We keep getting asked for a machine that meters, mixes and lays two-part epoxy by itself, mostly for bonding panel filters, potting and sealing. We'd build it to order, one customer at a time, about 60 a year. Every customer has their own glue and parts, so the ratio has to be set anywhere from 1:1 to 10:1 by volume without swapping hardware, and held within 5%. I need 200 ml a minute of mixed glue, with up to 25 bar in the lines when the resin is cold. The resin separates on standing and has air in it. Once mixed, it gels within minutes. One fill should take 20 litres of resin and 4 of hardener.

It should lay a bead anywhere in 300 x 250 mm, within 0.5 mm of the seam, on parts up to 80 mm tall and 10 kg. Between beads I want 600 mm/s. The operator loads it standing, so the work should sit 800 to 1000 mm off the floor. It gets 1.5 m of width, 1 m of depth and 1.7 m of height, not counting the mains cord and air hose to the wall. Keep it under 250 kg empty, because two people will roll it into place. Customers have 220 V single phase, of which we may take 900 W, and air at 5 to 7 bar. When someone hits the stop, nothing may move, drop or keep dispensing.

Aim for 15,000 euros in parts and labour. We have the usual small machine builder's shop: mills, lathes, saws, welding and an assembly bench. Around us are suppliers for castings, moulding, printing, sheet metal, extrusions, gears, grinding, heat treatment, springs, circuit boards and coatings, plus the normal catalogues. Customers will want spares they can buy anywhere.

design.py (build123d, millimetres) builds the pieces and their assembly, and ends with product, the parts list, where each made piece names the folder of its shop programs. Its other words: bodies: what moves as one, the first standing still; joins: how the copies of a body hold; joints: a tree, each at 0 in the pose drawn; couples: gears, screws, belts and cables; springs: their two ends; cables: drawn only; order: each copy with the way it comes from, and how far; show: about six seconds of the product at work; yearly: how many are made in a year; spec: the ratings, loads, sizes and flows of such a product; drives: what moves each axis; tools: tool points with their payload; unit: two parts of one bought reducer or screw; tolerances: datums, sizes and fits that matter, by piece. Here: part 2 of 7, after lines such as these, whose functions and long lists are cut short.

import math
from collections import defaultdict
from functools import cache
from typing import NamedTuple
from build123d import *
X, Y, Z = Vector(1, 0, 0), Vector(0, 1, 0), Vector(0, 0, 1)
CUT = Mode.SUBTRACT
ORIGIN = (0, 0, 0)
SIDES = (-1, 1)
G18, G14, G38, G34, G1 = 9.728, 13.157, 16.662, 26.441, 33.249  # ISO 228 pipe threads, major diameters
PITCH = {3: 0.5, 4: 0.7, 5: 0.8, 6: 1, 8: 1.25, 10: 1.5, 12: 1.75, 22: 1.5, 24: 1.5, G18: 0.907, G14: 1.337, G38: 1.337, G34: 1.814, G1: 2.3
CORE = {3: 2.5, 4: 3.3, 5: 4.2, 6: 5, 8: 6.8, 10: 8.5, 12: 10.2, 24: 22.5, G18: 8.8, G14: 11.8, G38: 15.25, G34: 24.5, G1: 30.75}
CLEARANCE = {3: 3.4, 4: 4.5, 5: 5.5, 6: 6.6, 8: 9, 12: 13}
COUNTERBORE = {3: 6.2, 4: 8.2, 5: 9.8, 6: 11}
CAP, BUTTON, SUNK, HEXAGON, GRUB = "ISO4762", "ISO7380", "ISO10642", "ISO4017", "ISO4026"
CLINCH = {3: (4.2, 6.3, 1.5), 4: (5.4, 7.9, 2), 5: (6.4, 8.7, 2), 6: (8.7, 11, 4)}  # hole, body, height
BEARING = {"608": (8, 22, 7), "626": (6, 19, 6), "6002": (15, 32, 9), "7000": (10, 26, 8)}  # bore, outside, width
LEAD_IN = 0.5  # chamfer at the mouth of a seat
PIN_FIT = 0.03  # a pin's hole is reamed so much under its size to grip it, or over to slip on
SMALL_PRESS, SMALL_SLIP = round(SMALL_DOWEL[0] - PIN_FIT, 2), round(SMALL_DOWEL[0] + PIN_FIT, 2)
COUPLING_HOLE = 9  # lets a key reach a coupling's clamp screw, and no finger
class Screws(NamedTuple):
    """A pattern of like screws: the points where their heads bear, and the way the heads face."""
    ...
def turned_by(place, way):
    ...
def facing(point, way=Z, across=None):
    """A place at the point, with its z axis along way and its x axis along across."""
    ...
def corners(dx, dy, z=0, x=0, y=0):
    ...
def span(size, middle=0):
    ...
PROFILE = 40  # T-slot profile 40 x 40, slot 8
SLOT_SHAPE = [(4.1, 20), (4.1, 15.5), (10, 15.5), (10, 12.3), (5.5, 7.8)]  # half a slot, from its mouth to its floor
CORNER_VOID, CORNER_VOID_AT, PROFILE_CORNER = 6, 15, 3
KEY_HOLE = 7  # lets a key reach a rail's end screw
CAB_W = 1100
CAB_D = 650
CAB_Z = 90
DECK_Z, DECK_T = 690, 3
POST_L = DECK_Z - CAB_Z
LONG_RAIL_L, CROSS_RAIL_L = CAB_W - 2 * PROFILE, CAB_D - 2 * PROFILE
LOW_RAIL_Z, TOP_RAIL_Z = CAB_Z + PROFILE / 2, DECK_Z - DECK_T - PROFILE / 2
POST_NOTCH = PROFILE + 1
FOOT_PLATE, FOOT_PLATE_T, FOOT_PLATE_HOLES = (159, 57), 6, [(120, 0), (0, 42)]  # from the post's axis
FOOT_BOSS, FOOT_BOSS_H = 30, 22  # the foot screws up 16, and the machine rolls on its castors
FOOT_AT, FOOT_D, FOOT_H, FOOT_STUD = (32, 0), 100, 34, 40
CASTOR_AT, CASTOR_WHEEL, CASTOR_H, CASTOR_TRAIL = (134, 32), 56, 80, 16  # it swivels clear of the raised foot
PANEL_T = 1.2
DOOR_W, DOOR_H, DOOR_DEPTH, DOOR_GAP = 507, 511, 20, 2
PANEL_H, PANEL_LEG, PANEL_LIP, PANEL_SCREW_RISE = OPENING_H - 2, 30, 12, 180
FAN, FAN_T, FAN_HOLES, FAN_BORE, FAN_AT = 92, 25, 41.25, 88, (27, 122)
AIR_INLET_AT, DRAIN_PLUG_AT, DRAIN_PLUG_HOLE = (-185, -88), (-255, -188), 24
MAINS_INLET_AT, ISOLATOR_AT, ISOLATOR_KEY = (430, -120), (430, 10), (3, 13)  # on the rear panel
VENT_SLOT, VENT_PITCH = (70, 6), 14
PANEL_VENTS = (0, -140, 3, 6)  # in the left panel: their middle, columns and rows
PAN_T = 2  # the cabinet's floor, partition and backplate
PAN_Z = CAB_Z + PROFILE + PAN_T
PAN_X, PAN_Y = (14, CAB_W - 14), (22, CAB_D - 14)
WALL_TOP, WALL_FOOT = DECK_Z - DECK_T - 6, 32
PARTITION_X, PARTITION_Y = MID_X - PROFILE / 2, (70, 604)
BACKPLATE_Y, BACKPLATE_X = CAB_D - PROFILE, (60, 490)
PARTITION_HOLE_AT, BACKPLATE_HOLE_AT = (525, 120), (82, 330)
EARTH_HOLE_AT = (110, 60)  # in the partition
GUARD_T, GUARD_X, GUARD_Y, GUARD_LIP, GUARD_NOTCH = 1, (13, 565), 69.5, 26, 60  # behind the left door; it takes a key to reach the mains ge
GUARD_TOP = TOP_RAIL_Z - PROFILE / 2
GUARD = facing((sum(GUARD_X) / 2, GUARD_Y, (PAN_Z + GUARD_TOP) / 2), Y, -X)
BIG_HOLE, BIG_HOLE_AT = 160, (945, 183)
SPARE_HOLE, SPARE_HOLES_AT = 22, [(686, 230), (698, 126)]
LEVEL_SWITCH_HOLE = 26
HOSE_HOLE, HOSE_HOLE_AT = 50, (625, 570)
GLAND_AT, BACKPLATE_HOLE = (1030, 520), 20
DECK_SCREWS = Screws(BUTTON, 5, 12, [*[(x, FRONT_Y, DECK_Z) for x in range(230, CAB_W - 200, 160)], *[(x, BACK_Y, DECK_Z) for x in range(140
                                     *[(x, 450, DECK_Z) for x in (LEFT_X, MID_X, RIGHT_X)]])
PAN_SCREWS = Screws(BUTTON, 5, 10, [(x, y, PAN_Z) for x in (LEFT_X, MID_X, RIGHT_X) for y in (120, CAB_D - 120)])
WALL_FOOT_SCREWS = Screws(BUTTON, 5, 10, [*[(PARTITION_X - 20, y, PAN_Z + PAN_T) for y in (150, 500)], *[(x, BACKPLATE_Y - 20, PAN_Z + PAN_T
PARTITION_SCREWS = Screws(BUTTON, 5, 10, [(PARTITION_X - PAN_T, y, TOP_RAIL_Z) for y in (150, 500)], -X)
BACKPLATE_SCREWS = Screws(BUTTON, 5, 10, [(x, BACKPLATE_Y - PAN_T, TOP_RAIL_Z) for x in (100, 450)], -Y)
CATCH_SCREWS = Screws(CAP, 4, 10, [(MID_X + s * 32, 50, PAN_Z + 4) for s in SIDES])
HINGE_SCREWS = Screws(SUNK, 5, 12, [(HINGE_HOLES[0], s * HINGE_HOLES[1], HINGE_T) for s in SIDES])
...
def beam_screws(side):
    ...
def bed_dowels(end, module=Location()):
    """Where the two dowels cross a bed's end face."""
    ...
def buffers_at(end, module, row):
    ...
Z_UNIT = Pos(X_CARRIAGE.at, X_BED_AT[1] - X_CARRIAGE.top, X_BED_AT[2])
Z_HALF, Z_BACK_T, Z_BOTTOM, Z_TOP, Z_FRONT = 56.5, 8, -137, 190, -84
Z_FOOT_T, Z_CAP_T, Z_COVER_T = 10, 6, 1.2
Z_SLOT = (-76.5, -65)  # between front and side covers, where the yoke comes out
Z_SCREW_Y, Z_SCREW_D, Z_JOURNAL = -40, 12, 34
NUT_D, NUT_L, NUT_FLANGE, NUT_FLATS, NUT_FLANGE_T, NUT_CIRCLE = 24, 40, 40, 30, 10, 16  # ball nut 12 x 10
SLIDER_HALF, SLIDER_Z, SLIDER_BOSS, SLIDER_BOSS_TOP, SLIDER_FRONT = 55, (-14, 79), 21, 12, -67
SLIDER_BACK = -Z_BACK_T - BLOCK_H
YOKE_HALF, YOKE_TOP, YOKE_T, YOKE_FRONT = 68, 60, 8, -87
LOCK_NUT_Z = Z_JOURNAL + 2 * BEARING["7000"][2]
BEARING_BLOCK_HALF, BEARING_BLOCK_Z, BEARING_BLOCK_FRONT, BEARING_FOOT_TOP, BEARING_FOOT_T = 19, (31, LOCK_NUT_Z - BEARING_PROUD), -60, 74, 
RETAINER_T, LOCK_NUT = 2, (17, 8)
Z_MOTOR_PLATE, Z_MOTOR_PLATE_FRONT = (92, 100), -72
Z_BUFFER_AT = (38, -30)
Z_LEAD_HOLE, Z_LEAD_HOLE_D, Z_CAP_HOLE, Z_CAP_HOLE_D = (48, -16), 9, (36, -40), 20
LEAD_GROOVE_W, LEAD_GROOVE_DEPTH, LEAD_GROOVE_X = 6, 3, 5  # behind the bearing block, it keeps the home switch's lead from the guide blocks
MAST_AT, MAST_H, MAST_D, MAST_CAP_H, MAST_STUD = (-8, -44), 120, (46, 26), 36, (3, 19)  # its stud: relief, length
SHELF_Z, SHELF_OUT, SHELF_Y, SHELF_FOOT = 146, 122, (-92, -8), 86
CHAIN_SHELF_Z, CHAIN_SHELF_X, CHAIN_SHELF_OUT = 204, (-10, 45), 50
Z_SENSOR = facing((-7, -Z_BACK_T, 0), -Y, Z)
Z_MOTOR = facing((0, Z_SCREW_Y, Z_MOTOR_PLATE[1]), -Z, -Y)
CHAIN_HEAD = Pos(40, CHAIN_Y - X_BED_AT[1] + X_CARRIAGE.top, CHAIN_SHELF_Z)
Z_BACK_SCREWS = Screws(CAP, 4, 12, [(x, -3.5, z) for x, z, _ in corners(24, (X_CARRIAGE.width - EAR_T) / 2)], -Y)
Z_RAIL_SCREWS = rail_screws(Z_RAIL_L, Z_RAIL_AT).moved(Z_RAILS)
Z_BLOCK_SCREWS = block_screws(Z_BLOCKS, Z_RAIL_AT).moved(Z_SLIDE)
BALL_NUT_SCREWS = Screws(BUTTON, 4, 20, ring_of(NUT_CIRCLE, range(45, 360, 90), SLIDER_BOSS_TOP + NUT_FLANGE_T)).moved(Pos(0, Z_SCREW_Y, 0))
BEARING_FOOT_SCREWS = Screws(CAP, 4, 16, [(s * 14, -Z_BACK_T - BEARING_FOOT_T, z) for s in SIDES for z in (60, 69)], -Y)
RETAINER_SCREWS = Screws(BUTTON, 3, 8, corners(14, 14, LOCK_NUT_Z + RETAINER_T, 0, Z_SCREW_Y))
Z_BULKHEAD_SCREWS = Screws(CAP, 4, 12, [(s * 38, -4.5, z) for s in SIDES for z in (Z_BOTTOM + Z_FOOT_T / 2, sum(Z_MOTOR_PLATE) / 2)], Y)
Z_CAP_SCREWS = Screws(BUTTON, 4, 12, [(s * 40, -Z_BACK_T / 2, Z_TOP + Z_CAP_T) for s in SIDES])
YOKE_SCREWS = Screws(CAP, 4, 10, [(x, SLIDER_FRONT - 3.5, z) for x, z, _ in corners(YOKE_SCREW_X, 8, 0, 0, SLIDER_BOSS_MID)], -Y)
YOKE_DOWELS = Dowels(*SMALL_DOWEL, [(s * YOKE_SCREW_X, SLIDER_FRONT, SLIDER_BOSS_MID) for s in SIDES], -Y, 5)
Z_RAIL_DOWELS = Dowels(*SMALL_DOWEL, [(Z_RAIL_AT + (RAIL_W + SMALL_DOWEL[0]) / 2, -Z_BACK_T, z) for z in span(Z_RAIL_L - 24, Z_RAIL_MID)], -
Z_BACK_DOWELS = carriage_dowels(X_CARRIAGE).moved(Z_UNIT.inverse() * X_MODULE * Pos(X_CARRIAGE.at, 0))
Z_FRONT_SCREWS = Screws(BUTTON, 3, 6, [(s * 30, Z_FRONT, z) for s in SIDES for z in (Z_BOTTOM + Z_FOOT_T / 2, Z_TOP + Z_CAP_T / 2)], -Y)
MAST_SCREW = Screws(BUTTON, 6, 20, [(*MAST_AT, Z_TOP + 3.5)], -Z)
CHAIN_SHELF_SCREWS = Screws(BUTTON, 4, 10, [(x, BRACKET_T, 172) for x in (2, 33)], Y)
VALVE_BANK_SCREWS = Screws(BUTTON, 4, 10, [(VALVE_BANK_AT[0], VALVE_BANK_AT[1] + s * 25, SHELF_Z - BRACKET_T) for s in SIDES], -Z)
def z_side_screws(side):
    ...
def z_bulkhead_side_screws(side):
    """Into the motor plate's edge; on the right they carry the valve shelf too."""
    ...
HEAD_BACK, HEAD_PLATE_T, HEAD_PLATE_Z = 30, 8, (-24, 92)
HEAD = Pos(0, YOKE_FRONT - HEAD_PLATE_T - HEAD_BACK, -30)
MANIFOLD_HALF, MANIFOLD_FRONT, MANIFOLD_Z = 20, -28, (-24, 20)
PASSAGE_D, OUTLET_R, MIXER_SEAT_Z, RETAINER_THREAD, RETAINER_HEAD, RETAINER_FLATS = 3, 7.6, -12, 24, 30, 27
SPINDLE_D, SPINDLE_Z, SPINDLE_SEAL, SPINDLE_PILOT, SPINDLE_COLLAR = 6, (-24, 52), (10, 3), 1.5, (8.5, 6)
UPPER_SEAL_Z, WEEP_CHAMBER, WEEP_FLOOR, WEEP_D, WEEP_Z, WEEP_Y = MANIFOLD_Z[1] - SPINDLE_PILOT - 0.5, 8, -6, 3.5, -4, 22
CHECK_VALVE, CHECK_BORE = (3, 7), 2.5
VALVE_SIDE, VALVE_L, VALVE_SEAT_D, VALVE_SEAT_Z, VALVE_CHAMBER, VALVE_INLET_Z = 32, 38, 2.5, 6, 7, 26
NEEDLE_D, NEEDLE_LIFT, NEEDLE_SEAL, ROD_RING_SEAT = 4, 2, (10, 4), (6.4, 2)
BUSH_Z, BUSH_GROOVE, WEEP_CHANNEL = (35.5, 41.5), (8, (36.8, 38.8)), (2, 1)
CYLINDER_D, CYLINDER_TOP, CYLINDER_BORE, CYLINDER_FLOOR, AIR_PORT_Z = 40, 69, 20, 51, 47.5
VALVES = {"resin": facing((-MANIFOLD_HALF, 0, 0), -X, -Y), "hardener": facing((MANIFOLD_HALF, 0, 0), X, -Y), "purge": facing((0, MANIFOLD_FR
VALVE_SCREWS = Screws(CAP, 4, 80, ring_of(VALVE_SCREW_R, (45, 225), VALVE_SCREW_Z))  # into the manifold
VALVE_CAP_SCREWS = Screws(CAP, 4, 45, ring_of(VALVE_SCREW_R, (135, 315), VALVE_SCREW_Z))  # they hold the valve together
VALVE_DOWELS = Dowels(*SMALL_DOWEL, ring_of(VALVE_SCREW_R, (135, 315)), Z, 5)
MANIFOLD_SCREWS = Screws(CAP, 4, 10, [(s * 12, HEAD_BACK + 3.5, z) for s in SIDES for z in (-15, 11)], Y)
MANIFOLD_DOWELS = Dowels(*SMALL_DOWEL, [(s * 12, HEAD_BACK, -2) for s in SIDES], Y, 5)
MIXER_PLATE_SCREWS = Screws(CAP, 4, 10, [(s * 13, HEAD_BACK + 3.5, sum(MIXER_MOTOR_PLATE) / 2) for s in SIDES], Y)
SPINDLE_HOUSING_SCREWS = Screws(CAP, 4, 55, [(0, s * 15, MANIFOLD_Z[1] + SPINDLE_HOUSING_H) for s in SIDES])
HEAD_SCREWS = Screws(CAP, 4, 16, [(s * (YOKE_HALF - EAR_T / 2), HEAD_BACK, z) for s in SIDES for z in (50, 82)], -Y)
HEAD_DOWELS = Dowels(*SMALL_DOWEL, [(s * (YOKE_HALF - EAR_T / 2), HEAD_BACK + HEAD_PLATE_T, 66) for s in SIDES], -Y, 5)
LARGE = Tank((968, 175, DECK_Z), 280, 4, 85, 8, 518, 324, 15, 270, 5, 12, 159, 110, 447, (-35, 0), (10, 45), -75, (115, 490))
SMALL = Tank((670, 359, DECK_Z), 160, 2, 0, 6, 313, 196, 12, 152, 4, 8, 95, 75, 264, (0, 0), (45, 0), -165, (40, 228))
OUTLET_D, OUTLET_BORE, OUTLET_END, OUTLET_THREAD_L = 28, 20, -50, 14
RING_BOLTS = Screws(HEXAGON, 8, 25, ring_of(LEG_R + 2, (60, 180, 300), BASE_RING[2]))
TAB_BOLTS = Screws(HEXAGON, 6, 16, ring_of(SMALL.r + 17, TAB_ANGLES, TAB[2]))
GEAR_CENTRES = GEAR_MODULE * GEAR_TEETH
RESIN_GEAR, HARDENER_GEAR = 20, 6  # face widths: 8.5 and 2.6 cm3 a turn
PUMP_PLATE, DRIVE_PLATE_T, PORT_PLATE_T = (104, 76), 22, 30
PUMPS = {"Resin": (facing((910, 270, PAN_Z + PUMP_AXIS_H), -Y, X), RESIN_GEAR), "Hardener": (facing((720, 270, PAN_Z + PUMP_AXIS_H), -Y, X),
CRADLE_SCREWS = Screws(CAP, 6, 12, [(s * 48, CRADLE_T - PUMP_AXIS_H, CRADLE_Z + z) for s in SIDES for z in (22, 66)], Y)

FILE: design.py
def pump_screws(width):
    """They hold the three plates together."""
    return Screws(CAP, 6, {RESIN_GEAR: 65, HARDENER_GEAR: 50}[width], corners(GEAR_CENTRES / 2, 30, DRIVE_PLATE_T + width + PORT_PLATE_T, GEAR_CENTRES / 2))


# ================================================================ features, for use inside BuildPart


def block(xs, ys, zs, mode=Mode.ADD):
    """A box between two values on each axis."""
    with Locations((sum(xs) / 2, sum(ys) / 2, sum(zs) / 2)):
        Box(*(abs(b - a) for a, b in (xs, ys, zs)), mode=mode)


def rod(d, length, points=(ORIGIN,), way=Z, mode=Mode.ADD):
    with Locations(*[facing(p, way) for p in points]):
        Cylinder(d / 2, length, align=(Align.CENTER, Align.CENTER, Align.MIN), mode=mode)


def hexagon(flats, length, point=ORIGIN, way=Z, mode=Mode.ADD):
    with BuildSketch(Plane(facing(point, way))) as sketch:
        RegularPolygon(flats / 2, 6, major_radius=False)
    extrude(sketch.sketch, amount=length, dir=way, mode=mode)


def turned(profile, points=(ORIGIN,), way=Z, mode=Mode.ADD):
    """A half section of (radius, height), revolved about each point's axis."""
    solid = Solid.revolve(Face(Wire.make_polygon([(r, 0, z) for r, z in profile])), 360, Axis.Z)
    with Locations(*[facing(p, way) for p in points]):
        add(solid, mode=mode)


def outline(points, plane, between, mode=Mode.ADD, radius=0):
    """A polygon on the plane, extruded between two heights over it."""
    with BuildSketch(plane.offset(min(between))) as sketch:
        Polygon(*points, align=None)
        if radius:
            fillet(sketch.vertices(), radius)
    extrude(sketch.sketch, amount=abs(between[1] - between[0]), dir=plane.z_dir, mode=mode)


def pad(us, vs, radius, between, plane=Plane.XY, mode=Mode.ADD):
    """A rectangle with round corners on the plane, extruded between two heights over it."""
    outline([(us[0], vs[0]), (us[1], vs[0]), (us[1], vs[1]), (us[0], vs[1])], plane, between, mode, radius)


def slot(centres, length, width, between, plane=Plane.XY, angle=0, mode=CUT):
    with BuildSketch(plane.offset(min(between))) as sketch:
        with Locations(*[(c[0], c[1]) for c in centres]):
            SlotOverall(length, width, rotation=angle)
    extrude(sketch.sketch, amount=abs(between[1] - between[0]), dir=plane.z_dir, mode=mode)


def key_shape(key, mode=Mode.ADD, x=0):
    slot([(0, key.z)], key.length, key.width, (x - key.floor - key.width, x - key.floor), Plane.YZ, 90, mode)


def hole(d, depth, points=(ORIGIN,), way=Z):
    """Flat-bottomed or through, from points on a face that looks along way."""
    rod(d, depth, points, -way, CUT)


def drilled(d, depth, points=(ORIGIN,), way=Z):
    """Blind, ending in the drill's point."""
    turned([(0, 0), (d / 2, 0), (d / 2, -depth), (0, -depth - 0.3 * d)], points, way, CUT)


def seat(d, depth, points=(ORIGIN,), way=Z, point=False):
    """A bore with a lead-in chamfer, for a bearing, seal, pilot or pin."""
    turned([(0, 0), (d / 2 + LEAD_IN, 0), (d / 2, -LEAD_IN), (d / 2, -depth), (0, -depth - 0.3 * d * point)], points, way, CUT)


def tap(size, depth, points=(ORIGIN,), way=Z):
    """A blind thread, with its core hole drilled two pitches deeper."""
    r, floor = CORE[size] / 2, depth + 2 * PITCH[size]
    turned([(0, 0), (size / 2, 0), (size / 2, -depth), (r, -depth), (r, -floor), (0, -floor - 0.6 * r)], points, way, CUT)


def tapped(screws):
    tap(screws.size, math.ceil(2 * screws.length + 3 * PITCH[screws.size]) / 2, screws.points, screws.way)


def tapped_through(screws, beyond=10):
    hole(screws.size, screws.length + beyond, screws.points, screws.way)


def clear(screws):
    hole(CLEARANCE[screws.size], screws.length, screws.points, screws.way)


def sunk(screws, depth=12):
    """Clearance holes, counterbored or countersunk for the heads."""
    clear(screws)
    if screws.kind == SUNK:
        turned([(0, 0), (1.12 * screws.size, 0), (0, -1.12 * screws.size)], screws.points, screws.way, CUT)
    else:
        rod(COUNTERBORE[screws.size], depth, screws.points, screws.way, CUT)


def clinched(screws):
    hole(CLINCH[screws.size][0], screws.length, screws.points, screws.way)


def gripping(dowels):
    """Blind seats, reamed to grip the pins."""
    seat(dowels.d - PIN_FIT, dowels.length - dowels.out + 1, dowels.points, dowels.way, point=True)


def slipping(dowels, through=0):
    """Seats that slip over the pins: blind, or through a plate of that thickness."""
    seat(dowels.d + PIN_FIT, through or dowels.out + 1.5, dowels.points, -dowels.way, point=not through)


def coupling_holes(coupling, at, r, wall, way):
    """One to each hub of a coupling that begins at that height, through a wall of outer radius r."""
    hole(COUPLING_HOLE, wall + 2, [way * r + Z * (at + share * coupling[1]) for share in (0.2, 0.8)], way)


def folded(path, t, plane, between):
    """Sheet of thickness t on the left of the path, bent at its corners to an inner radius of t, and extruded between two heights over the plane."""
    path = [Vector(*p) for p in path]
    lefts = [Z.cross(b - a).normalized() for a, b in zip(path, path[1:])]
    mitres = [lefts[0], *[(a + b) / (1 + a.dot(b)) for a, b in zip(lefts, lefts[1:])], lefts[-1]]
    other = [p + m * t for p, m in zip(path, mitres)]
    with BuildSketch(plane.offset(min(between))) as sketch:
        Polygon(*[(p.X, p.Y) for p in path + other[::-1]], align=None)
        for k in range(1, len(path) - 1):
            to_left = lefts[k - 1].cross(lefts[k]).Z > 0
            for corner, radius in ((path[k], 2 * t if to_left else t), (other[k], t if to_left else 2 * t)):
                fillet(sketch.vertices().sort_by_distance(corner)[0], radius)
    extrude(sketch.sketch, amount=abs(between[1] - between[0]), dir=plane.z_dir)


def tray(width, height, t, legs):
    """A sheet with its outer face on z = 0, and legs ("x-", "x+", "y-", "y+") bent toward -z, with a relief at each corner."""
    relief = 2 * t + 0.5
    xs = (-width / 2 + relief * ("x-" in legs), width / 2 - relief * ("x+" in legs))
    ys = (-height / 2 + relief * ("y-" in legs), height / 2 - relief * ("y+" in legs))
    block(xs, ys, (-t, 0))
    for edge, leg in legs.items():
        out = {"x-": -X, "x+": X, "y-": -Y, "y+": Y}[edge]
        plane, half = Plane(ORIGIN, out, out.cross(Z)), (width if edge[0] == "x" else height) / 2
        ends = [plane.z_dir.dot(Vector(x, y)) for x, y in zip(xs, ys)]
        folded([(half, -leg), (half, 0), (half - relief - 1, 0)], t, plane, ends)


# ================================================================ cabinet


@cache
def profile_section():
    with BuildSketch() as section:
        RectangleRounded(PROFILE, PROFILE, PROFILE_CORNER)
        with PolarLocations(0, 4):
            Polygon(*SLOT_SHAPE[::-1], *[(-u, v) for u, v in SLOT_SHAPE], align=None, mode=CUT)
        with GridLocations(2 * CORNER_VOID_AT, 2 * CORNER_VOID_AT, 2, 2):
            RectangleRounded(CORNER_VOID, CORNER_VOID, 1.5, mode=CUT)
        Circle(CORE[8] / 2, mode=CUT)
    return section.sketch


@cache
def make_post():
    with BuildPart() as post:
        extrude(profile_section(), amount=POST_L, dir=Z)
        hole(8, 16, way=-Z)  # M8 for the foot plate
        for way in (X, Y):
            hole(KEY_HOLE, PROFILE, [way * PROFILE / 2 + Z * (z - CAB_Z) for z in (LOW_RAIL_Z, TOP_RAIL_Z)], way)
    return post.part


@cache
def make_frame_rail(length):
    with BuildPart() as rail:
        extrude(profile_section(), amount=length, dir=Z)
        hole(8, 20, way=-Z)  # M8 for the end screws
        hole(8, 20, [(0, 0, length)])
        if length == LONG_RAIL_L:
            hole(KEY_HOLE, PROFILE, [(PROFILE / 2, 0, length / 2)], X)
    return rail.part


@cache
def make_foot_plate():
    """It is turned over for the corners of the other hand."""
    near, top = 1 - PROFILE / 2, FOOT_PLATE_T / 2
    with BuildPart() as plate:
        pad((near, FOOT_PLATE[0]), (near, FOOT_PLATE[1]), 5, span(FOOT_PLATE_T))
        hole(CLEARANCE[8], FOOT_PLATE_T, [Z * top])
        hole(10, FOOT_PLATE_T, [(*CASTOR_AT, top)])  # M10 for the castor
        hole(CLEARANCE[12], FOOT_PLATE_T, [(*FOOT_AT, top)])  # for the stud of the raised foot
        hole(CLEARANCE[5], FOOT_PLATE_T, [(*p, top) for p in FOOT_PLATE_HOLES])
    return plate.part


@cache
def make_foot_boss():
    with BuildPart() as boss:
        block(span(FOOT_BOSS), span(FOOT_BOSS), (0, FOOT_BOSS_H))
        hole(12, FOOT_BOSS_H, way=-Z)  # M12 for the foot
    return boss.part


def post_notches(zs):
    for x in (0, CAB_W):
        for y in (0, CAB_D):
            block(span(2 * POST_NOTCH, x), span(2 * POST_NOTCH, y), zs, CUT)


@cache
def make_deck():
    with BuildPart() as deck:
        block((0, CAB_W), (0, CAB_D), (-DECK_T, 0))
        post_notches((-DECK_T, 0))
        clear(DECK_SCREWS.moved(Pos(0, 0, -DECK_Z)))
        hole(BIG_HOLE, DECK_T, [(*BIG_HOLE_AT, 0)])
        hole(SPARE_HOLE, DECK_T, [(*p, 0) for p in SPARE_HOLES_AT])
        hole(OUTLET_D + 6, DECK_T, [(*SMALL.at[:2], 0)])
        hole(LEVEL_SWITCH_HOLE, DECK_T, [Vector(*SMALL.at[:2]) + Vector(*SMALL.switch)])
        hole(HOSE_HOLE, DECK_T, [(*HOSE_HOLE_AT, 0)])
        hole(BUTTON_HOLE, DECK_T, [(*GLAND_AT, 0)])
        hole(BASE_CABLE_HOLE, DECK_T, [(ROBOT.position.X + BASE_CABLE_AT[0], BASE_CABLE_AT[1], 0)])
        hole(CLEARANCE[8], DECK_T, [(ROBOT.position.X + x, y, 0) for x, y, _ in ROBOT_FEET])
        clear(RING_BOLTS.moved(Pos(*LARGE.at[:2])))
        clear(TAB_BOLTS.moved(Pos(*SMALL.at[:2])))
    return deck.part


@cache
def make_cabinet_floor():
    down = Pos(0, 0, -PAN_Z)
    with BuildPart() as floor:
        block(PAN_X, PAN_Y, (-PAN_T, 0))
        post_notches((-PAN_T, 0))
        clear(PAN_SCREWS.moved(down))
        for screws in (WALL_FOOT_SCREWS, GUARD_FOOT_SCREWS, CATCH_SCREWS, POT_SCREWS, *[CRADLE_SCREWS.moved(place) for place, _ in PUMPS.values()]):
            clinched(screws.moved(down))
    return floor.part


def vent_centres(x, y, columns, rows):
    return [(x + (i - (columns - 1) / 2) * (VENT_SLOT[0] + 12), y + (j - (rows - 1) / 2) * VENT_PITCH) for i in range(columns) for j in range(rows)]


def vents(x, y, columns, rows, between, plane=Plane.XY):
    slot(vent_centres(x, y, columns, rows), *VENT_SLOT, between, plane)


@cache
def make_partition():  # keeps liquid from the electrics
    home = Pos(-PARTITION_X, 0, -PAN_Z)
    with BuildPart() as wall:
        folded([(-WALL_FOOT, 0), (0, 0), (0, WALL_TOP - PAN_Z)], PAN_T, Plane.XZ, [-y for y in PARTITION_Y])
        clear(PARTITION_SCREWS.moved(home))
        clear(WALL_FOOT_SCREWS.moved(home))
        clinched(AIR_UNIT_SCREWS.moved(home))
        clinched(FLUSH_VALVE_SCREWS.moved(home))
        vents(250, 420, 2, 5, (-PAN_T, 0), Plane.YZ)
        hole(BASE_CABLE_HOLE, PAN_T, [(0, *PARTITION_HOLE_AT)], X)
        hole(BACKPLATE_HOLE, PAN_T, [(0, *EARTH_HOLE_AT)], X)
    return wall.part


@cache
def make_backplate():
    home = Pos(0, -BACKPLATE_Y, -PAN_Z)
    with BuildPart() as plate:
        folded([(-WALL_FOOT, 0), (0, 0), (0, WALL_TOP - PAN_Z)], PAN_T, Plane.YZ, BACKPLATE_X)
        for screws in (BACKPLATE_SCREWS, WALL_FOOT_SCREWS, DRIVE_SUPPLY_SCREWS, LOGIC_SUPPLY_SCREWS):
            clear(screws.moved(home))
        for screws in (DIN_SCREWS, PUMP_DRIVER_SCREWS, EARTH_BAR_SCREWS):
            clinched(screws.moved(home))
        hole(BACKPLATE_HOLE, PAN_T, [(BACKPLATE_HOLE_AT[0], 0, BACKPLATE_HOLE_AT[1] - PAN_Z)], Y)
    return plate.part


@cache
def make_inner_guard():
    width, height = GUARD_X[1] - GUARD_X[0], GUARD_TOP - PAN_Z
    with BuildPart() as guard:
        tray(width, height, GUARD_T, dict.fromkeys(("y-", "y+"), GUARD_LIP))
        block((-width / 2, GUARD_NOTCH - width / 2), (-height / 2, 3 - height / 2), (-GUARD_LIP, 0), CUT)  # for the door catch
        for screws in (GUARD_FOOT_SCREWS, GUARD_TOP_SCREWS):
            clear(screws.moved(GUARD.inverse()))
    return guard.part


@cache
def make_door():
    with BuildPart() as door:
        tray(DOOR_W, DOOR_H, PANEL_T, dict.fromkeys(("x-", "x+", "y-", "y+"), DOOR_DEPTH))
        for place in HINGE_PLACES:
            clinched(HINGE_SCREWS.moved(place))
        clear(HANDLE_SCREWS)
    return door.part


def cabinet_panel(width):
    tray(width, PANEL_H, PANEL_T, {"x-": PANEL_LEG, "x+": PANEL_LEG, "y-": PANEL_LIP, "y+": PANEL_LIP})
    for side in SIDES:
        clear(panel_screws(width, side))


@cache
def make_right_panel():
    with BuildPart() as panel:
        cabinet_panel(CROSS_RAIL_L)
        hole(FAN_BORE, PANEL_T, [(*FAN_AT, 0)])
        clear(FAN_SCREWS)
        hole(BUTTON_HOLE, PANEL_T, [(*AIR_INLET_AT, 0)])
        hole(DRAIN_PLUG_HOLE, PANEL_T, [(*DRAIN_PLUG_AT, 0)])
    return panel.part


@cache
def make_left_panel():
    with BuildPart() as panel:
        cabinet_panel(CROSS_RAIL_L)
        vents(*PANEL_VENTS, (-PANEL_T, 0))
    return panel.part


@cache
def make_rear_panel():
    with BuildPart() as panel:
        cabinet_panel(LONG_RAIL_L)
        pad(span(31, MAINS_INLET_AT[0]), span(25, MAINS_INLET_AT[1]), 2, (-PANEL_T, 0), mode=CUT)  # IEC 60320 C20 inlet
        clinched(MAINS_INLET_SCREWS)
        hole(BUTTON_HOLE, PANEL_T, [(*ISOLATOR_AT, 0)])
        block(span(ISOLATOR_KEY[0] + 0.3, ISOLATOR_AT[0]), (ISOLATOR_AT[1], ISOLATOR_AT[1] + ISOLATOR_KEY[1] + 0.2), (-PANEL_T, 0), CUT)  # keeps the switch from turning
    return panel.part


# ================================================================ belt module


@cache
def make_bed():
    motor = (MOTOR_X, 0, -BED_T)
    with BuildPart() as bed:
        block(span(BED_L), span(BED_W), (-BED_T, 0))
        block(span(BED_L), (RAIL_AT + RAIL_W / 2, BED_W / 2), (0, RAIL_SHOULDER))  # the datum rail lies against it
        slot([((MOTOR_X + IDLER_X - TENSION_OUT) / 2, 0)], BELT_SPAN + TENSION_OUT + CHANNEL_W, CHANNEL_W, (-CHANNEL_DEPTH, 0))
        slot([(IDLER_X + (TENSION_IN - TENSION_OUT) / 2, 0)], TENSIONER_BOSS + 4 + TENSION_IN + TENSION_OUT, TENSIONER_BOSS + 4, (-BED_T, 0))
        hole(CHANNEL_W - 4, BED_T, [motor], -Z)
        seat(MOTOR_PILOT + 0.1, 2.5, [motor], -Z)
        for screws in (rail_screws(RAIL_L, RAIL_AT), MOTOR_SCREWS.moved(Pos(motor)), TENSIONER_SCREWS, SENSOR_SCREWS.moved(Pos(SENSOR_AT))):
            tapped(screws)
        for screws in (TRAY_SCREWS, CHAIN_SCREWS.moved(CHAIN_FOOT)):
            tapped(screws.moved(X_MODULE.inverse()))
        hole(5.5, BED_T, [SENSOR_LEAD_AT])  # the switch's lead leaves downward, clear of the flag
        for end in SIDES:
            tap(6, 17, [(end * BED_L / 2, s * BED_END_SCREW, -BED_T / 2) for s in SIDES], X * end)
            seat(DOWEL_PRESS, DOWEL_L / 2 + 1, bed_dowels(end), X * end, point=True)
    return bed.part


@cache
def make_tensioner():
    with BuildPart() as tensioner:
        pad(span(TENSIONER_L, 5), span(TENSIONER_W), 4, (-TENSIONER_T, 0))
        rod(TENSIONER_BOSS, BED_T - CHANNEL_DEPTH)
        home = Pos(-IDLER_X, 0, BED_T)
        slot([(p.X - (TENSION_IN - TENSION_OUT) / 2, p.Y) for p in TENSIONER_SCREWS.moved(home).points], CLEARANCE[4] + TENSION_IN + TENSION_OUT, CLEARANCE[4], (-TENSIONER_T, 0))
        tapped_through(IDLER_SCREW.moved(home))
    return tensioner.part


@cache
def make_carriage(size):
    with BuildPart() as carriage:
        block(span(size.length), span(size.width), (BLOCK_H, size.top))
        block(span(size.length), span(size.width - 2 * EAR_T), (CARRIAGE_TOP, size.top), CUT)  # the cover strip runs between the ears
        sunk(block_screws(size.blocks, RAIL_AT), 4)
        sunk(LUG_SCREWS, 5)
        tapped_through(flag_screws(size), 3)
        gripping(carriage_dowels(size))
        if size == X_CARRIAGE:
            tapped_through(Z_BACK_SCREWS.moved(Pos(-size.at, 0, 0) * Z_UNIT).moved(X_MODULE.inverse()))
        else:
            tapped(TABLE_SCREWS.moved(TABLE_ON_CARRIAGE))
    return carriage.part


@cache
def make_belt_lug():
    low = BELT_Z - BELT_W / 2
    with BuildPart() as lug:
        block(span(LUG_L), (LUG_BACK, LUG_FACE), (low, BLOCK_H))
        block(span(LUG_L), (LUG_FACE, CLAMP_Y), (LUG_LAND, BLOCK_H))  # drawn down on this land, the clamp plate squeezes the belt
        slot([(k * BELT_PITCH, low) for k in range(-4, 5)], 2 * BELT_W + 2.4, LUG_GROOVE, (-LUG_FACE, BELT_TOOTH + 0.1 - LUG_FACE), Plane.XZ, 90)
        tapped(LUG_SCREWS)
        tapped_through(CLAMP_SCREWS)
    return lug.part


@cache
def make_belt_clamp():
    with BuildPart() as clamp:
        pad(span(LUG_L), (BELT_Z - BELT_W / 2, BLOCK_H), 1.5, (-CLAMP_Y - CLAMP_T, -CLAMP_Y), Plane.XZ)
        hole(CLAMP_HOLE, CLAMP_T, CLAMP_SCREWS.points, Y)
    return clamp.part


@cache
def make_home_flag():
    with BuildPart() as flag:
        folded([(FLAG_FOOT - FLAG_T / 2, BLOCK_H), (-FLAG_T / 2, BLOCK_H), (-FLAG_T / 2, BLOCK_H - FLAG_LEG)], FLAG_T, Plane.YZ, span(FLAG_L))
        clear(FLAG_SCREWS)
    return flag.part


# ================================================================ robot base and bridge


@cache
def make_base_floor():
    with BuildPart() as floor:
        block(span(2 * BASE_HALF), (BASE_FRONT + 2, BASE_BACK), (0, BASE_FLOOR_T))
        clear(BASE_FLOOR_SCREWS)
        hole(8, BASE_FLOOR_T, ROBOT_FEET, -Z)
        hole(3, BASE_FLOOR_T, BOARD_SCREWS.under(BOARD_T + BOARD_RISE))
        tapped_through(AXIS_DRIVER_SCREWS)
        tapped_through(MIXER_DRIVER_SCREWS)
        vents(0, 300, 1, 10, (0, BASE_FLOOR_T))
        pad(*Y_BRAKE_HOLE, 3, (0, BASE_FLOOR_T), mode=CUT)
    return floor.part


@cache
def make_side_plate(side):
    with BuildPart() as plate:
        outline([(BASE_FRONT, BASE_FLOOR_T), (BASE_BACK, BASE_FLOOR_T), (BASE_BACK, TAIL_TOP - 3), (BASE_BACK - 3, TAIL_TOP), (TAIL_SLOPE[1], TAIL_TOP), (TAIL_SLOPE[0], BASE_TOP),
                 (PANEL_TOP_Y, BASE_TOP), (BASE_FRONT, PANEL_CHIN)], Plane.YZ, (side * (BASE_HALF - WALL_T), side * BASE_HALF))
        for y in (FRONT_WALL_Y, REAR_WALL_Y):
            block((side * (BASE_HALF - WALL_T), side * (BASE_HALF - WALL_T + SEAT_DEPTH)), span(WALL_SEAT, y + WALL_T / 2), (0, BASE_TOP), CUT)
        sunk(wall_screws(side))
        slipping(wall_dowels(side), WALL_T)
        seat(DOWEL_PRESS, WALL_T, column_dowels(side).points, X * side)
        clear(wing_screws(side))
        tapped_through(skin_screws(side))
        tapped_through(column_foot_screws(side))
        for screws in (BASE_FLOOR_SCREWS, TOP_COVER_SCREWS, TAIL_TOP_SCREWS, TAIL_REAR_SCREWS):
            tapped(screws)
    return plate.part


@cache
def make_cross_wall(end):  # carries one end of the Y bed
    y, half = FRONT_WALL_Y if end < 0 else REAR_WALL_Y, BASE_HALF - WALL_T + SEAT_DEPTH
    faces = (-y - WALL_T, -y)
    with BuildPart() as wall:
        block(span(2 * half), (y, y + WALL_T), (BASE_FLOOR_T, BASE_TOP if end < 0 else TAIL_TOP))
        if end > 0:
            block(span(2 * TOWER_HALF), (y, y + WALL_T), (TAIL_TOP, Y_COVER_UNDER))
            tapped(Y_COVER_REAR_SCREWS)
        for side in SIDES:
            pad(span(WALL_WINDOW[0], side * WALL_WINDOW_AT[0]), span(WALL_WINDOW[1], WALL_WINDOW_AT[1]), 10, faces, Plane.XZ, CUT)
            tapped(wall_screws(side))
            gripping(wall_dowels(side, [y]))
        clear(y_bed_screws(end))
        seat(DOWEL_SLIP, WALL_T, bed_dowels(end, Y_MODULE), -Y * end)
        hole(4, WALL_T, buffers_at(end, Y_MODULE, Y_BUFFERS), -Y * end)
        tapped(BASE_FLOOR_SCREWS)
    return wall.part

@cache
def make_side_skin():
    lean = math.tan(math.radians(PANEL_LEAN))
    with BuildPart() as skin:
        outline([(BASE_FRONT, 0), (BASE_SEAM, 0), (BASE_SEAM, BASE_TOP - 2), (PANEL_TOP_Y - 2 * lean, BASE_TOP - 2), (BASE_FRONT, PANEL_CHIN)], Plane.YZ, (0, SKIN_T), radius=1.5)
        for screws in (wing_screws(1), skin_screws(1)):
            clear(screws.moved(Pos(-BASE_HALF, 0, 0)))
    return skin.part


@cache
def make_front_panel():
    half, face = BASE_HALF - WALL_T, Plane(PANEL)
    with BuildPart() as panel:
        folded([(PANEL_TOP_Y + PANEL_RETURN, BASE_TOP), (PANEL_TOP_Y, BASE_TOP), (BASE_FRONT, PANEL_CHIN), (BASE_FRONT, 0)], SKIN_T, Plane.YZ, span(2 * half))
        for side in SIDES:
            pad((side * (half - 4.5), side * (half + 2)), (PANEL_WING[0] - 2, PANEL_WING[1] + 2), 0.9, (-SKIN_T, 0), face, CUT)  # relief for the wing
            across = Plane(face.origin, X * side, (X * side).cross(face.z_dir))
            folded([(half, -PANEL_WING_DEPTH), (half, 0), (half - 6, 0)], SKIN_T, across, [-side * v for v in PANEL_WING])
            clinched(wing_screws(side))
        pad(span(SCREEN_CASE[0] + 1, SCREEN_AT[0]), span(SCREEN_CASE[1] + 1, SCREEN_AT[1]), 2, (-SKIN_T, 0), face, CUT)
        hole(CLEARANCE[3], SKIN_T, [face.from_local_coords(p) for p in corners(*SCREEN_STUDS, 0, *SCREEN_AT)], face.z_dir)
        hole(BUTTON_HOLE, SKIN_T, [face.from_local_coords((x, BUTTON_Y)) for x in (STOP_X, START_X, PURGE_X)], face.z_dir)
    return panel.part


@cache
def make_top_cover():
    zs = (BASE_TOP, BASE_TOP + TOP_COVER_T)
    with BuildPart() as cover:
        pad(span(2 * BASE_HALF + 2 * SKIN_T), (PANEL_TOP_Y + 1, BASE_SEAM), 2, zs)
        pad(span(2 * Y_SLOT_HALF), (FRONT_WALL_Y + WALL_T + 2, BASE_BACK), 3, zs, mode=CUT)
        sunk(TOP_COVER_SCREWS)
        hole(STANDOFF_D, 20, Y_COVER_FRONT_SCREWS.points)
    return cover.part


@cache
def make_tail_cover():
    drop = (BASE_TOP - TAIL_TOP) / (TAIL_SLOPE[1] - TAIL_SLOPE[0])
    with BuildPart() as cover:
        folded([(TAIL_SLOPE[0] + 1, BASE_TOP - drop), (TAIL_SLOPE[1], TAIL_TOP), (BASE_BACK, TAIL_TOP), (BASE_BACK, 0)], SKIN_T, Plane.YZ, span(2 * BASE_HALF - 0.4))
        pad(span(2 * Y_SLOT_HALF), (BASE_SEAM - 10, REAR_WALL_Y + WALL_T + 0.5), 1.5, (TAIL_TOP - 1, BASE_TOP + 5), mode=CUT)
        clear(TAIL_TOP_SCREWS)
        clear(TAIL_REAR_SCREWS)
        hole(TAIL_HOLE, SKIN_T, [(TAIL_HOLE_AT[0], BASE_BACK + SKIN_T, TAIL_HOLE_AT[1])], Y)
        hole(GX_THREAD + 0.2, SKIN_T, [place.position for place in GX_SOCKETS.values()], -Y)
    return cover.part


Y_COVER = Pos(0, sum(Y_COVER_Y) / 2, Y_COVER_UNDER + SKIN_T)


@cache
def make_y_cover():
    skirt = Y_COVER_UNDER + SKIN_T - BASE_TOP - TOP_COVER_T - 0.5
    with BuildPart() as cover:
        tray(Y_COVER_W, Y_COVER_Y[1] - Y_COVER_Y[0], SKIN_T, dict.fromkeys(("x-", "x+", "y-"), skirt))
        for screws in (Y_COVER_FRONT_SCREWS, Y_COVER_REAR_SCREWS):
            clear(screws.moved(Y_COVER.inverse()))
    return cover.part


@cache
def make_motion_board():
    with BuildPart() as board:
        block(span(BOARD[0]), span(BOARD[1]), (0, BOARD_T))
        hole(3.2, BOARD_T, BOARD_HOLES, -Z)
    return board.part


@cache
def make_table():
    with BuildPart() as table:
        pad(span(TABLE[0]), span(TABLE[1]), 5, (0, TABLE[2]))
        sunk(TABLE_SCREWS)
        slipping(carriage_dowels(Y_CARRIAGE).moved(TABLE_ON_CARRIAGE.inverse()), TABLE[2])
        with GridLocations(TABLE_GRID, TABLE_GRID, 5, 5):
            Hole(2.5)  # M5
        seat(TABLE_PIN - PIN_FIT, TABLE[2], [(x, y, TABLE[2]) for x, y, _ in TABLE_PINS_AT])
    return table.part


@cache
def make_fixture():
    with BuildPart() as fixture:
        block(span(FIXTURE[0]), span(FIXTURE[1]), (0, FIXTURE[2]))
        for side in SIDES:
            pad(span(FILTER[0] + 0.6, side * FILTER_AT), span(FILTER[1] + 0.6), 5.5, (FIXTURE[2] - NEST_DEPTH, FIXTURE[2]), mode=CUT)
        sunk(FIXTURE_SCREWS.moved(Pos(0, 0, -TABLE[2])))
        seat(TABLE_PIN + 0.1, FIXTURE[2], TABLE_PINS_AT, -Z)
    return fixture.part


@cache
def make_column(side):
    inner = side * BASE_HALF
    with BuildPart() as column:
        block((inner, inner + side * COLUMN_T), COLUMN_Y, (0, BRIDGE_TOP))
        sunk(column_foot_screws(side))
        slipping(column_dowels(side))
        sunk(beam_screws(side))
        seat(DOWEL_SLIP, DOWEL_L / 2 + 2, bed_dowels(side, X_MODULE), -X * side, point=True)
        tap(4, BUFFER_STUD + 1.5, buffers_at(side, X_MODULE, X_BUFFERS), -X * side)
        tap(6, 12, [(inner, PEG_Y, z) for z in PEG_Z], -X * side)
        tapped(BEAM_COVER_SCREWS)
        if side > 0:
            tapped(HOOD_SCREWS)
            tapped(AIR_BLOCK_SCREWS)
    return column.part


@cache
def make_peg():
    with BuildPart() as peg:
        turned([(0, -9), (2.4, -9), (3, -8.4), (3, -2), (2.25, -2), (2.25, 0), (4.5, 0), (4.5, PEG_L - 18), (6.5, PEG_L - 16), (6.5, PEG_L - 2), (4.5, PEG_L), (0, PEG_L)])
    return peg.part


@cache
def make_beam_cover():
    with BuildPart() as cover:
        pad(span(BEAM_COVER[0]), span(BEAM_COVER[1]), 2, (0, SKIN_T), Plane.XZ)
        clear(BEAM_COVER_SCREWS.moved(Pos(0, -COLUMN_Y[0], -X_BED_AT[2])))
    return cover.part


@cache
def make_chain_tray():
    with BuildPart() as pan:
        folded([(TRAY_Y[0], BRIDGE_TOP), (TRAY_Y[1], BRIDGE_TOP), (TRAY_Y[1], BRIDGE_TOP + TRAY_RIM)], SKIN_T, Plane.YZ, span(BED_L - 1))
        clear(TRAY_SCREWS)
        clear(CHAIN_SCREWS.moved(CHAIN_FOOT))
    return pan.part


@cache
def make_motor_hood():
    with BuildPart() as hood:
        tray(*HOOD, BRACKET_T, HOOD_LEGS)
        clinched(HOSE_CLAMP_SCREW.moved(Pos(HOOD_AT).inverse() * HOSE_CLAMP_AT))
        clear(HOOD_SCREWS.moved(Pos(HOOD_AT).inverse()))
        hole(BUTTON_HOLE, BRACKET_T, [(TOWER_AT[0] - HOOD_AT[0], TOWER_AT[1] - HOOD_AT[1], 0)])
    return hood.part


# ================================================================ Z unit


@cache
def make_z_back_plate():
    with BuildPart() as plate:
        block(span(2 * Z_HALF), (-Z_BACK_T, 0), (Z_BOTTOM, Z_TOP))
        sunk(Z_BACK_SCREWS)
        sunk(Z_BULKHEAD_SCREWS)
        slipping(Z_BACK_DOWELS, Z_BACK_T)
        seat(SMALL_PRESS, Z_BACK_T, Z_RAIL_DOWELS.points, -Y)
        for screws in (Z_RAIL_SCREWS, BEARING_FOOT_SCREWS, SENSOR_SCREWS.moved(Z_SENSOR), CHAIN_SHELF_SCREWS):
            tapped_through(screws)
        for screws in (Z_CAP_SCREWS, *[z_side_screws(side) for side in SIDES]):
            tapped(screws)
    return plate.part


@cache
def make_z_slider():
    with BuildPart() as slider:
        block(span(2 * SLIDER_HALF), (SLIDER_BACK - CARRIAGE_T, SLIDER_BACK), SLIDER_Z)
        block(span(2 * SLIDER_BOSS), (SLIDER_FRONT, SLIDER_BACK), (SLIDER_Z[0], SLIDER_BOSS_TOP))
        pad(span(2 * SLIDER_BOSS), (SLIDER_BOSS_TOP, SLIDER_Z[1] + 10), 2.6, (-SLIDER_BACK, CARRIAGE_T - SLIDER_BACK), Plane.XZ, CUT)  # passes the bearing block
        seat(NUT_D, SLIDER_BOSS_TOP - SLIDER_Z[0], [(0, Z_SCREW_Y, SLIDER_BOSS_TOP)])
        sunk(Z_BLOCK_SCREWS, 4)
        gripping(YOKE_DOWELS)
        for screws in (BALL_NUT_SCREWS, YOKE_SCREWS, FLAG_SCREWS.moved(Z_SENSOR)):
            tapped(screws)
    return slider.part


@cache
def make_z_yoke():
    with BuildPart() as yoke:
        block(span(2 * YOKE_HALF), (YOKE_FRONT, SLIDER_FRONT), (SLIDER_Z[0], YOKE_TOP))
        block(span(2 * (YOKE_HALF - EAR_T)), (YOKE_FRONT, SLIDER_FRONT - YOKE_T), (SLIDER_Z[0], YOKE_TOP), CUT)  # the front cover stands between the ears
        sunk(YOKE_SCREWS)
        slipping(YOKE_DOWELS, YOKE_T)
        tapped(HEAD_SCREWS.moved(HEAD))
        gripping(HEAD_DOWELS.moved(HEAD))
    return yoke.part


@cache
def make_bearing_block():
    top = (0, Z_SCREW_Y, BEARING_BLOCK_Z[1])
    with BuildPart() as housing:
        block(span(2 * BEARING_BLOCK_HALF), (BEARING_BLOCK_FRONT, -Z_BACK_T), BEARING_BLOCK_Z)
        block(span(2 * BEARING_BLOCK_HALF), (-Z_BACK_T - BEARING_FOOT_T, -Z_BACK_T), (BEARING_BLOCK_Z[1], BEARING_FOOT_TOP))
        seat(BEARING["7000"][1], BEARING_BLOCK_Z[1] - Z_JOURNAL, [top])
        hole(21, BEARING_BLOCK_Z[1] - BEARING_BLOCK_Z[0], [top])
        block(span(LEAD_GROOVE_W, LEAD_GROOVE_X), (-Z_BACK_T - LEAD_GROOVE_DEPTH, -Z_BACK_T), (BEARING_BLOCK_Z[0], BEARING_FOOT_TOP), CUT)
        clear(BEARING_FOOT_SCREWS)
        tapped(RETAINER_SCREWS)
    return housing.part


@cache
def make_bearing_retainer():
    with BuildPart() as retainer:
        pad(span(2 * BEARING_BLOCK_HALF), span(2 * BEARING_BLOCK_HALF), 3, (0, RETAINER_T))
        hole(22, RETAINER_T, way=-Z)
        clear(RETAINER_SCREWS.moved(Pos(0, -Z_SCREW_Y, -LOCK_NUT_Z)))
    return retainer.part


def z_bulkhead(back, zs):
    """A plate that fills the Z housing up to its front cover."""
    front = Z_FRONT + Z_COVER_T
    outline([(-Z_HALF, back), (-Z_HALF, front + 2), (2 - Z_HALF, front), (Z_HALF - 2, front), (Z_HALF, front + 2), (Z_HALF, back)], Plane.XY, zs)
    tapped(Z_FRONT_SCREWS)


@cache
def make_z_foot_plate():
    top = Z_BOTTOM + Z_FOOT_T
    with BuildPart() as plate:
        z_bulkhead(-Z_BACK_T, (Z_BOTTOM, top))
        seat(BEARING["608"][1], BEARING["608"][2] + 0.5, [(0, Z_SCREW_Y, top)])  # the floating bearing has room to slide
        hole(16, Z_FOOT_T, [(0, Z_SCREW_Y, top)])
        hole(4, Z_FOOT_T, [(*Z_BUFFER_AT, top)])
        for screws in (Z_BULKHEAD_SCREWS, *[z_side_screws(side) for side in SIDES]):
            tapped(screws)
    return plate.part


@cache
def make_z_motor_plate():
    top, t = Z_MOTOR_PLATE[1], Z_MOTOR_PLATE[1] - Z_MOTOR_PLATE[0]
    with BuildPart() as plate:
        block(span(2 * Z_HALF), (Z_MOTOR_PLATE_FRONT, -Z_BACK_T), Z_MOTOR_PLATE)
        seat(MOTOR_PILOT + 0.1, t, [(0, Z_SCREW_Y, top)])
        tapped_through(MOTOR_SCREWS.moved(Z_MOTOR))
        hole(4, t, [(*Z_BUFFER_AT, top)])
        hole(Z_LEAD_HOLE_D, t, [(*Z_LEAD_HOLE, top)])
        for screws in (Z_BULKHEAD_SCREWS, *[z_bulkhead_side_screws(side) for side in SIDES]):
            tapped(screws)
    return plate.part


@cache
def make_z_cap():
    with BuildPart() as cap:
        z_bulkhead(0, (Z_TOP, Z_TOP + Z_CAP_T))
        clear(Z_CAP_SCREWS)
        sunk(MAST_SCREW)
        hole(Z_CAP_HOLE_D, Z_CAP_T, [(*Z_CAP_HOLE, Z_TOP + Z_CAP_T)])  # for the leads
    return cap.part


@cache
def make_z_side_cover():
    home = Pos(-Z_HALF, 0, 0)
    with BuildPart() as cover:
        with BuildSketch(Plane.YZ) as sketch:
            Polygon((Z_SLOT[1], Z_BOTTOM), (0, Z_BOTTOM), (0, Z_TOP + Z_CAP_T), (Z_SLOT[1], Z_TOP + Z_CAP_T), align=None)
            fillet(sketch.vertices(), 3)
        extrude(amount=Z_COVER_T)
        clear(z_side_screws(1).moved(home))
        clear(z_bulkhead_side_screws(1).moved(home))
    return cover.part


@cache
def make_z_front_cover():
    half = Z_HALF + Z_COVER_T
    with BuildPart() as cover:
        folded([(-half, Z_SLOT[0]), (-half, Z_FRONT), (half, Z_FRONT), (half, Z_SLOT[0])], Z_COVER_T, Plane.XY, (Z_BOTTOM, Z_TOP + Z_CAP_T))
        clear(Z_FRONT_SCREWS)
    return cover.part


@cache
def make_hose_mast():
    neck, top = (MAST_H + z for z in MAST_STUD)
    with BuildPart() as mast:
        turned([(0, 0), (MAST_D[0] / 2, 0), (MAST_D[0] / 2, 20), (MAST_D[1] / 2, MAST_H), (3.1, MAST_H), (3.1, neck), (4, neck), (4, top - 0.8), (3.2, top), (0, top)])
        tapped(MAST_SCREW.moved(Pos(-MAST_AT[0], -MAST_AT[1], -Z_TOP - Z_CAP_T)))
    return mast.part


@cache
def make_mast_cap():
    with BuildPart() as cap:
        turned([(0, 0), (15, 0), (15, 8), (6, MAST_CAP_H - 10), (6, MAST_CAP_H - 2), (4, MAST_CAP_H), (0, MAST_CAP_H)])
        tap(8, MAST_STUD[1] + 2, way=-Z)
    return cap.part


@cache
def make_valve_shelf():
    face = Z_HALF + Z_COVER_T
    with BuildPart() as shelf:
        folded([(SHELF_OUT, SHELF_Z), (face, SHELF_Z), (face, SHELF_FOOT)], BRACKET_T, Plane.XZ, [-y for y in SHELF_Y])
        block((face - 1, face + 5), (SHELF_Y[0], Z_SLOT[1]), (SHELF_FOOT, SHELF_Z - 20), CUT)
        clear(z_bulkhead_side_screws(1))
        clear(VALVE_BANK_SCREWS)
    return shelf.part


@cache
def make_chain_shelf():
    with BuildPart() as shelf:
        folded([(CHAIN_SHELF_OUT, CHAIN_SHELF_Z), (0, CHAIN_SHELF_Z), (0, 162)], BRACKET_T, Plane.YZ, CHAIN_SHELF_X)
        clear(CHAIN_SHELF_SCREWS)
        clinched(CHAIN_SCREWS.moved(CHAIN_HEAD))
    return shelf.part


# ================================================================ mixing head


@cache
def make_head_plate():
    with BuildPart() as plate:
        half = YOKE_HALF + 1
        outline([(-MANIFOLD_HALF - 6, HEAD_PLATE_Z[0]), (MANIFOLD_HALF + 6, HEAD_PLATE_Z[0]), (half, 14), (half, HEAD_PLATE_Z[1]), (-half, HEAD_PLATE_Z[1]), (-half, 14)],
                Plane.XZ, (-HEAD_BACK - HEAD_PLATE_T, -HEAD_BACK), radius=4)
        clear(HEAD_SCREWS)
        sunk(MANIFOLD_SCREWS)
        sunk(MIXER_PLATE_SCREWS)
        slipping(HEAD_DOWELS, HEAD_PLATE_T)
        slipping(MANIFOLD_DOWELS, HEAD_PLATE_T)
    return plate.part


def outlet_of(valve):
    return turned_by(VALVES[valve], Z) * OUTLET_R + Z * MIXER_SEAT_Z


@cache
def make_manifold():
    top, bottom = (0, 0, MANIFOLD_Z[1]), (0, 0, MANIFOLD_Z[0])
    with BuildPart() as manifold:
        block(span(2 * MANIFOLD_HALF), (MANIFOLD_FRONT, HEAD_BACK), MANIFOLD_Z)
        hole(SPINDLE_D + 0.2, MANIFOLD_Z[1] - MANIFOLD_Z[0], [top])
        seat(BEARING["626"][1], SPINDLE_PILOT, [top])
        hole(12.5, SPINDLE_PILOT + 0.5, [top])  # clears the inner ring
        seat(*SPINDLE_SEAL, [Z * MIXER_SEAT_Z], -Z)
        seat(*SPINDLE_SEAL, [Z * UPPER_SEAL_Z])
        drilled(WEEP_CHAMBER, MANIFOLD_Z[1] - WEEP_FLOOR, [top])  # what passes the wet seal runs out below, where it is seen, and never reaches the bearings
        hole(WEEP_D, HEAD_BACK, [(0, HEAD_BACK, WEEP_Z)], Y)
        drilled(WEEP_D, WEEP_Z + 2 - MANIFOLD_Z[0], [(0, WEEP_Y, MANIFOLD_Z[0])], -Z)
        hole(CORE[RETAINER_THREAD], MIXER_SEAT_Z - MANIFOLD_Z[0], [bottom], -Z)
        hole(RETAINER_THREAD, 8.5, [bottom], -Z)  # M24 x 1.5
        for name, place in VALVES.items():  # each liquid has its own way down to the mixer's mouth
            out = turned_by(place, Z)
            drilled(PASSAGE_D, place.position.length - OUTLET_R + 1, [place.position], out)
            drilled(CHECK_BORE if name == "purge" else PASSAGE_D, 2 - MIXER_SEAT_Z, [outlet_of(name)], -Z)
            tapped(VALVE_SCREWS.moved(place))
            gripping(VALVE_DOWELS.moved(place))
        drilled(CHECK_VALVE[0] - PIN_FIT, CHECK_VALVE[1] + 1, [outlet_of("purge")], -Z)
        gripping(MANIFOLD_DOWELS)
        tapped(MANIFOLD_SCREWS)
        tapped(SPINDLE_HOUSING_SCREWS)
    return manifold.part


@cache
def make_valve_body():
    top, inlet = (0, 0, VALVE_L), (VALVE_SIDE / 2, 0, VALVE_INLET_Z)
    with BuildPart() as body:
        block(span(VALVE_SIDE), span(VALVE_SIDE), (0, VALVE_L))
        drilled(VALVE_CHAMBER, VALVE_L - VALVE_SEAT_Z - 0.3 * (VALVE_CHAMBER - VALVE_SEAT_D), [top])
        hole(VALVE_SEAT_D, VALVE_L, [top])
        seat(NEEDLE_SEAL[0], VALVE_L - BUSH_Z[0] + NEEDLE_SEAL[1], [top])
        block(span(WEEP_CHANNEL[0]), span(VALVE_SIDE), (VALVE_L - WEEP_CHANNEL[1], VALVE_L), CUT)  # a leak of glue or air comes out here
        hole(7.9, 1.15, way=-Z)  # grips its O-ring 5 x 1.5
        tap(G18, 7.5, [inlet], X)
        hole(4.5, VALVE_SIDE / 2, [inlet], X)
        clear(VALVE_SCREWS)
        tapped(VALVE_CAP_SCREWS)
        slipping(VALVE_DOWELS)
    return body.part


@cache
def make_valve_bush():
    """It backs the liquid's seal and the air's, drains the room between them, and centres the cylinder."""
    r, (low, high), (waist, groove) = NEEDLE_SEAL[0] / 2 - 0.02, BUSH_Z, BUSH_GROOVE
    with BuildPart() as bush:
        turned([(0, low), (r, low), (r, groove[0]), (waist / 2, groove[0]), (waist / 2, groove[1]), (r, groove[1]), (r, high), (0, high)])
        hole(NEEDLE_D + 0.1, high - low, [Z * high])
        hole(1.5, waist, [(0, waist / 2, sum(groove) / 2)], Y)
    return bush.part


@cache
def make_valve_cylinder():
    r, top, port = CYLINDER_D / 2, (0, 0, CYLINDER_TOP), (0, CYLINDER_D / 2, AIR_PORT_Z)
    with BuildPart() as cylinder:
        turned([(0, VALVE_L), (r - 0.5, VALVE_L), (r, VALVE_L + 0.5), (r, CYLINDER_TOP - 0.5), (r - 0.5, CYLINDER_TOP), (0, CYLINDER_TOP)])
        seat(NEEDLE_SEAL[0], BUSH_Z[1] - VALVE_L, [Z * VALVE_L], -Z)
        seat(CYLINDER_BORE, CYLINDER_TOP - CYLINDER_FLOOR, [top])
        hole(10, CYLINDER_TOP - AIR_PORT_Z + 2.5, [top])  # the air comes in under the piston
        hole(NEEDLE_D + 0.1, CYLINDER_TOP, [top])
        hole(*ROD_RING_SEAT, [Z * BUSH_Z[1]], -Z)  # for the air's O-ring 4 x 1.5; the bush closes its groove
        hole(9, 0.8, [port], Y)
        tap(5, 7, [port], Y)
        hole(2.5, r - 3, [port], Y)
        clear(VALVE_SCREWS)
        clear(VALVE_CAP_SCREWS)
    return cylinder.part
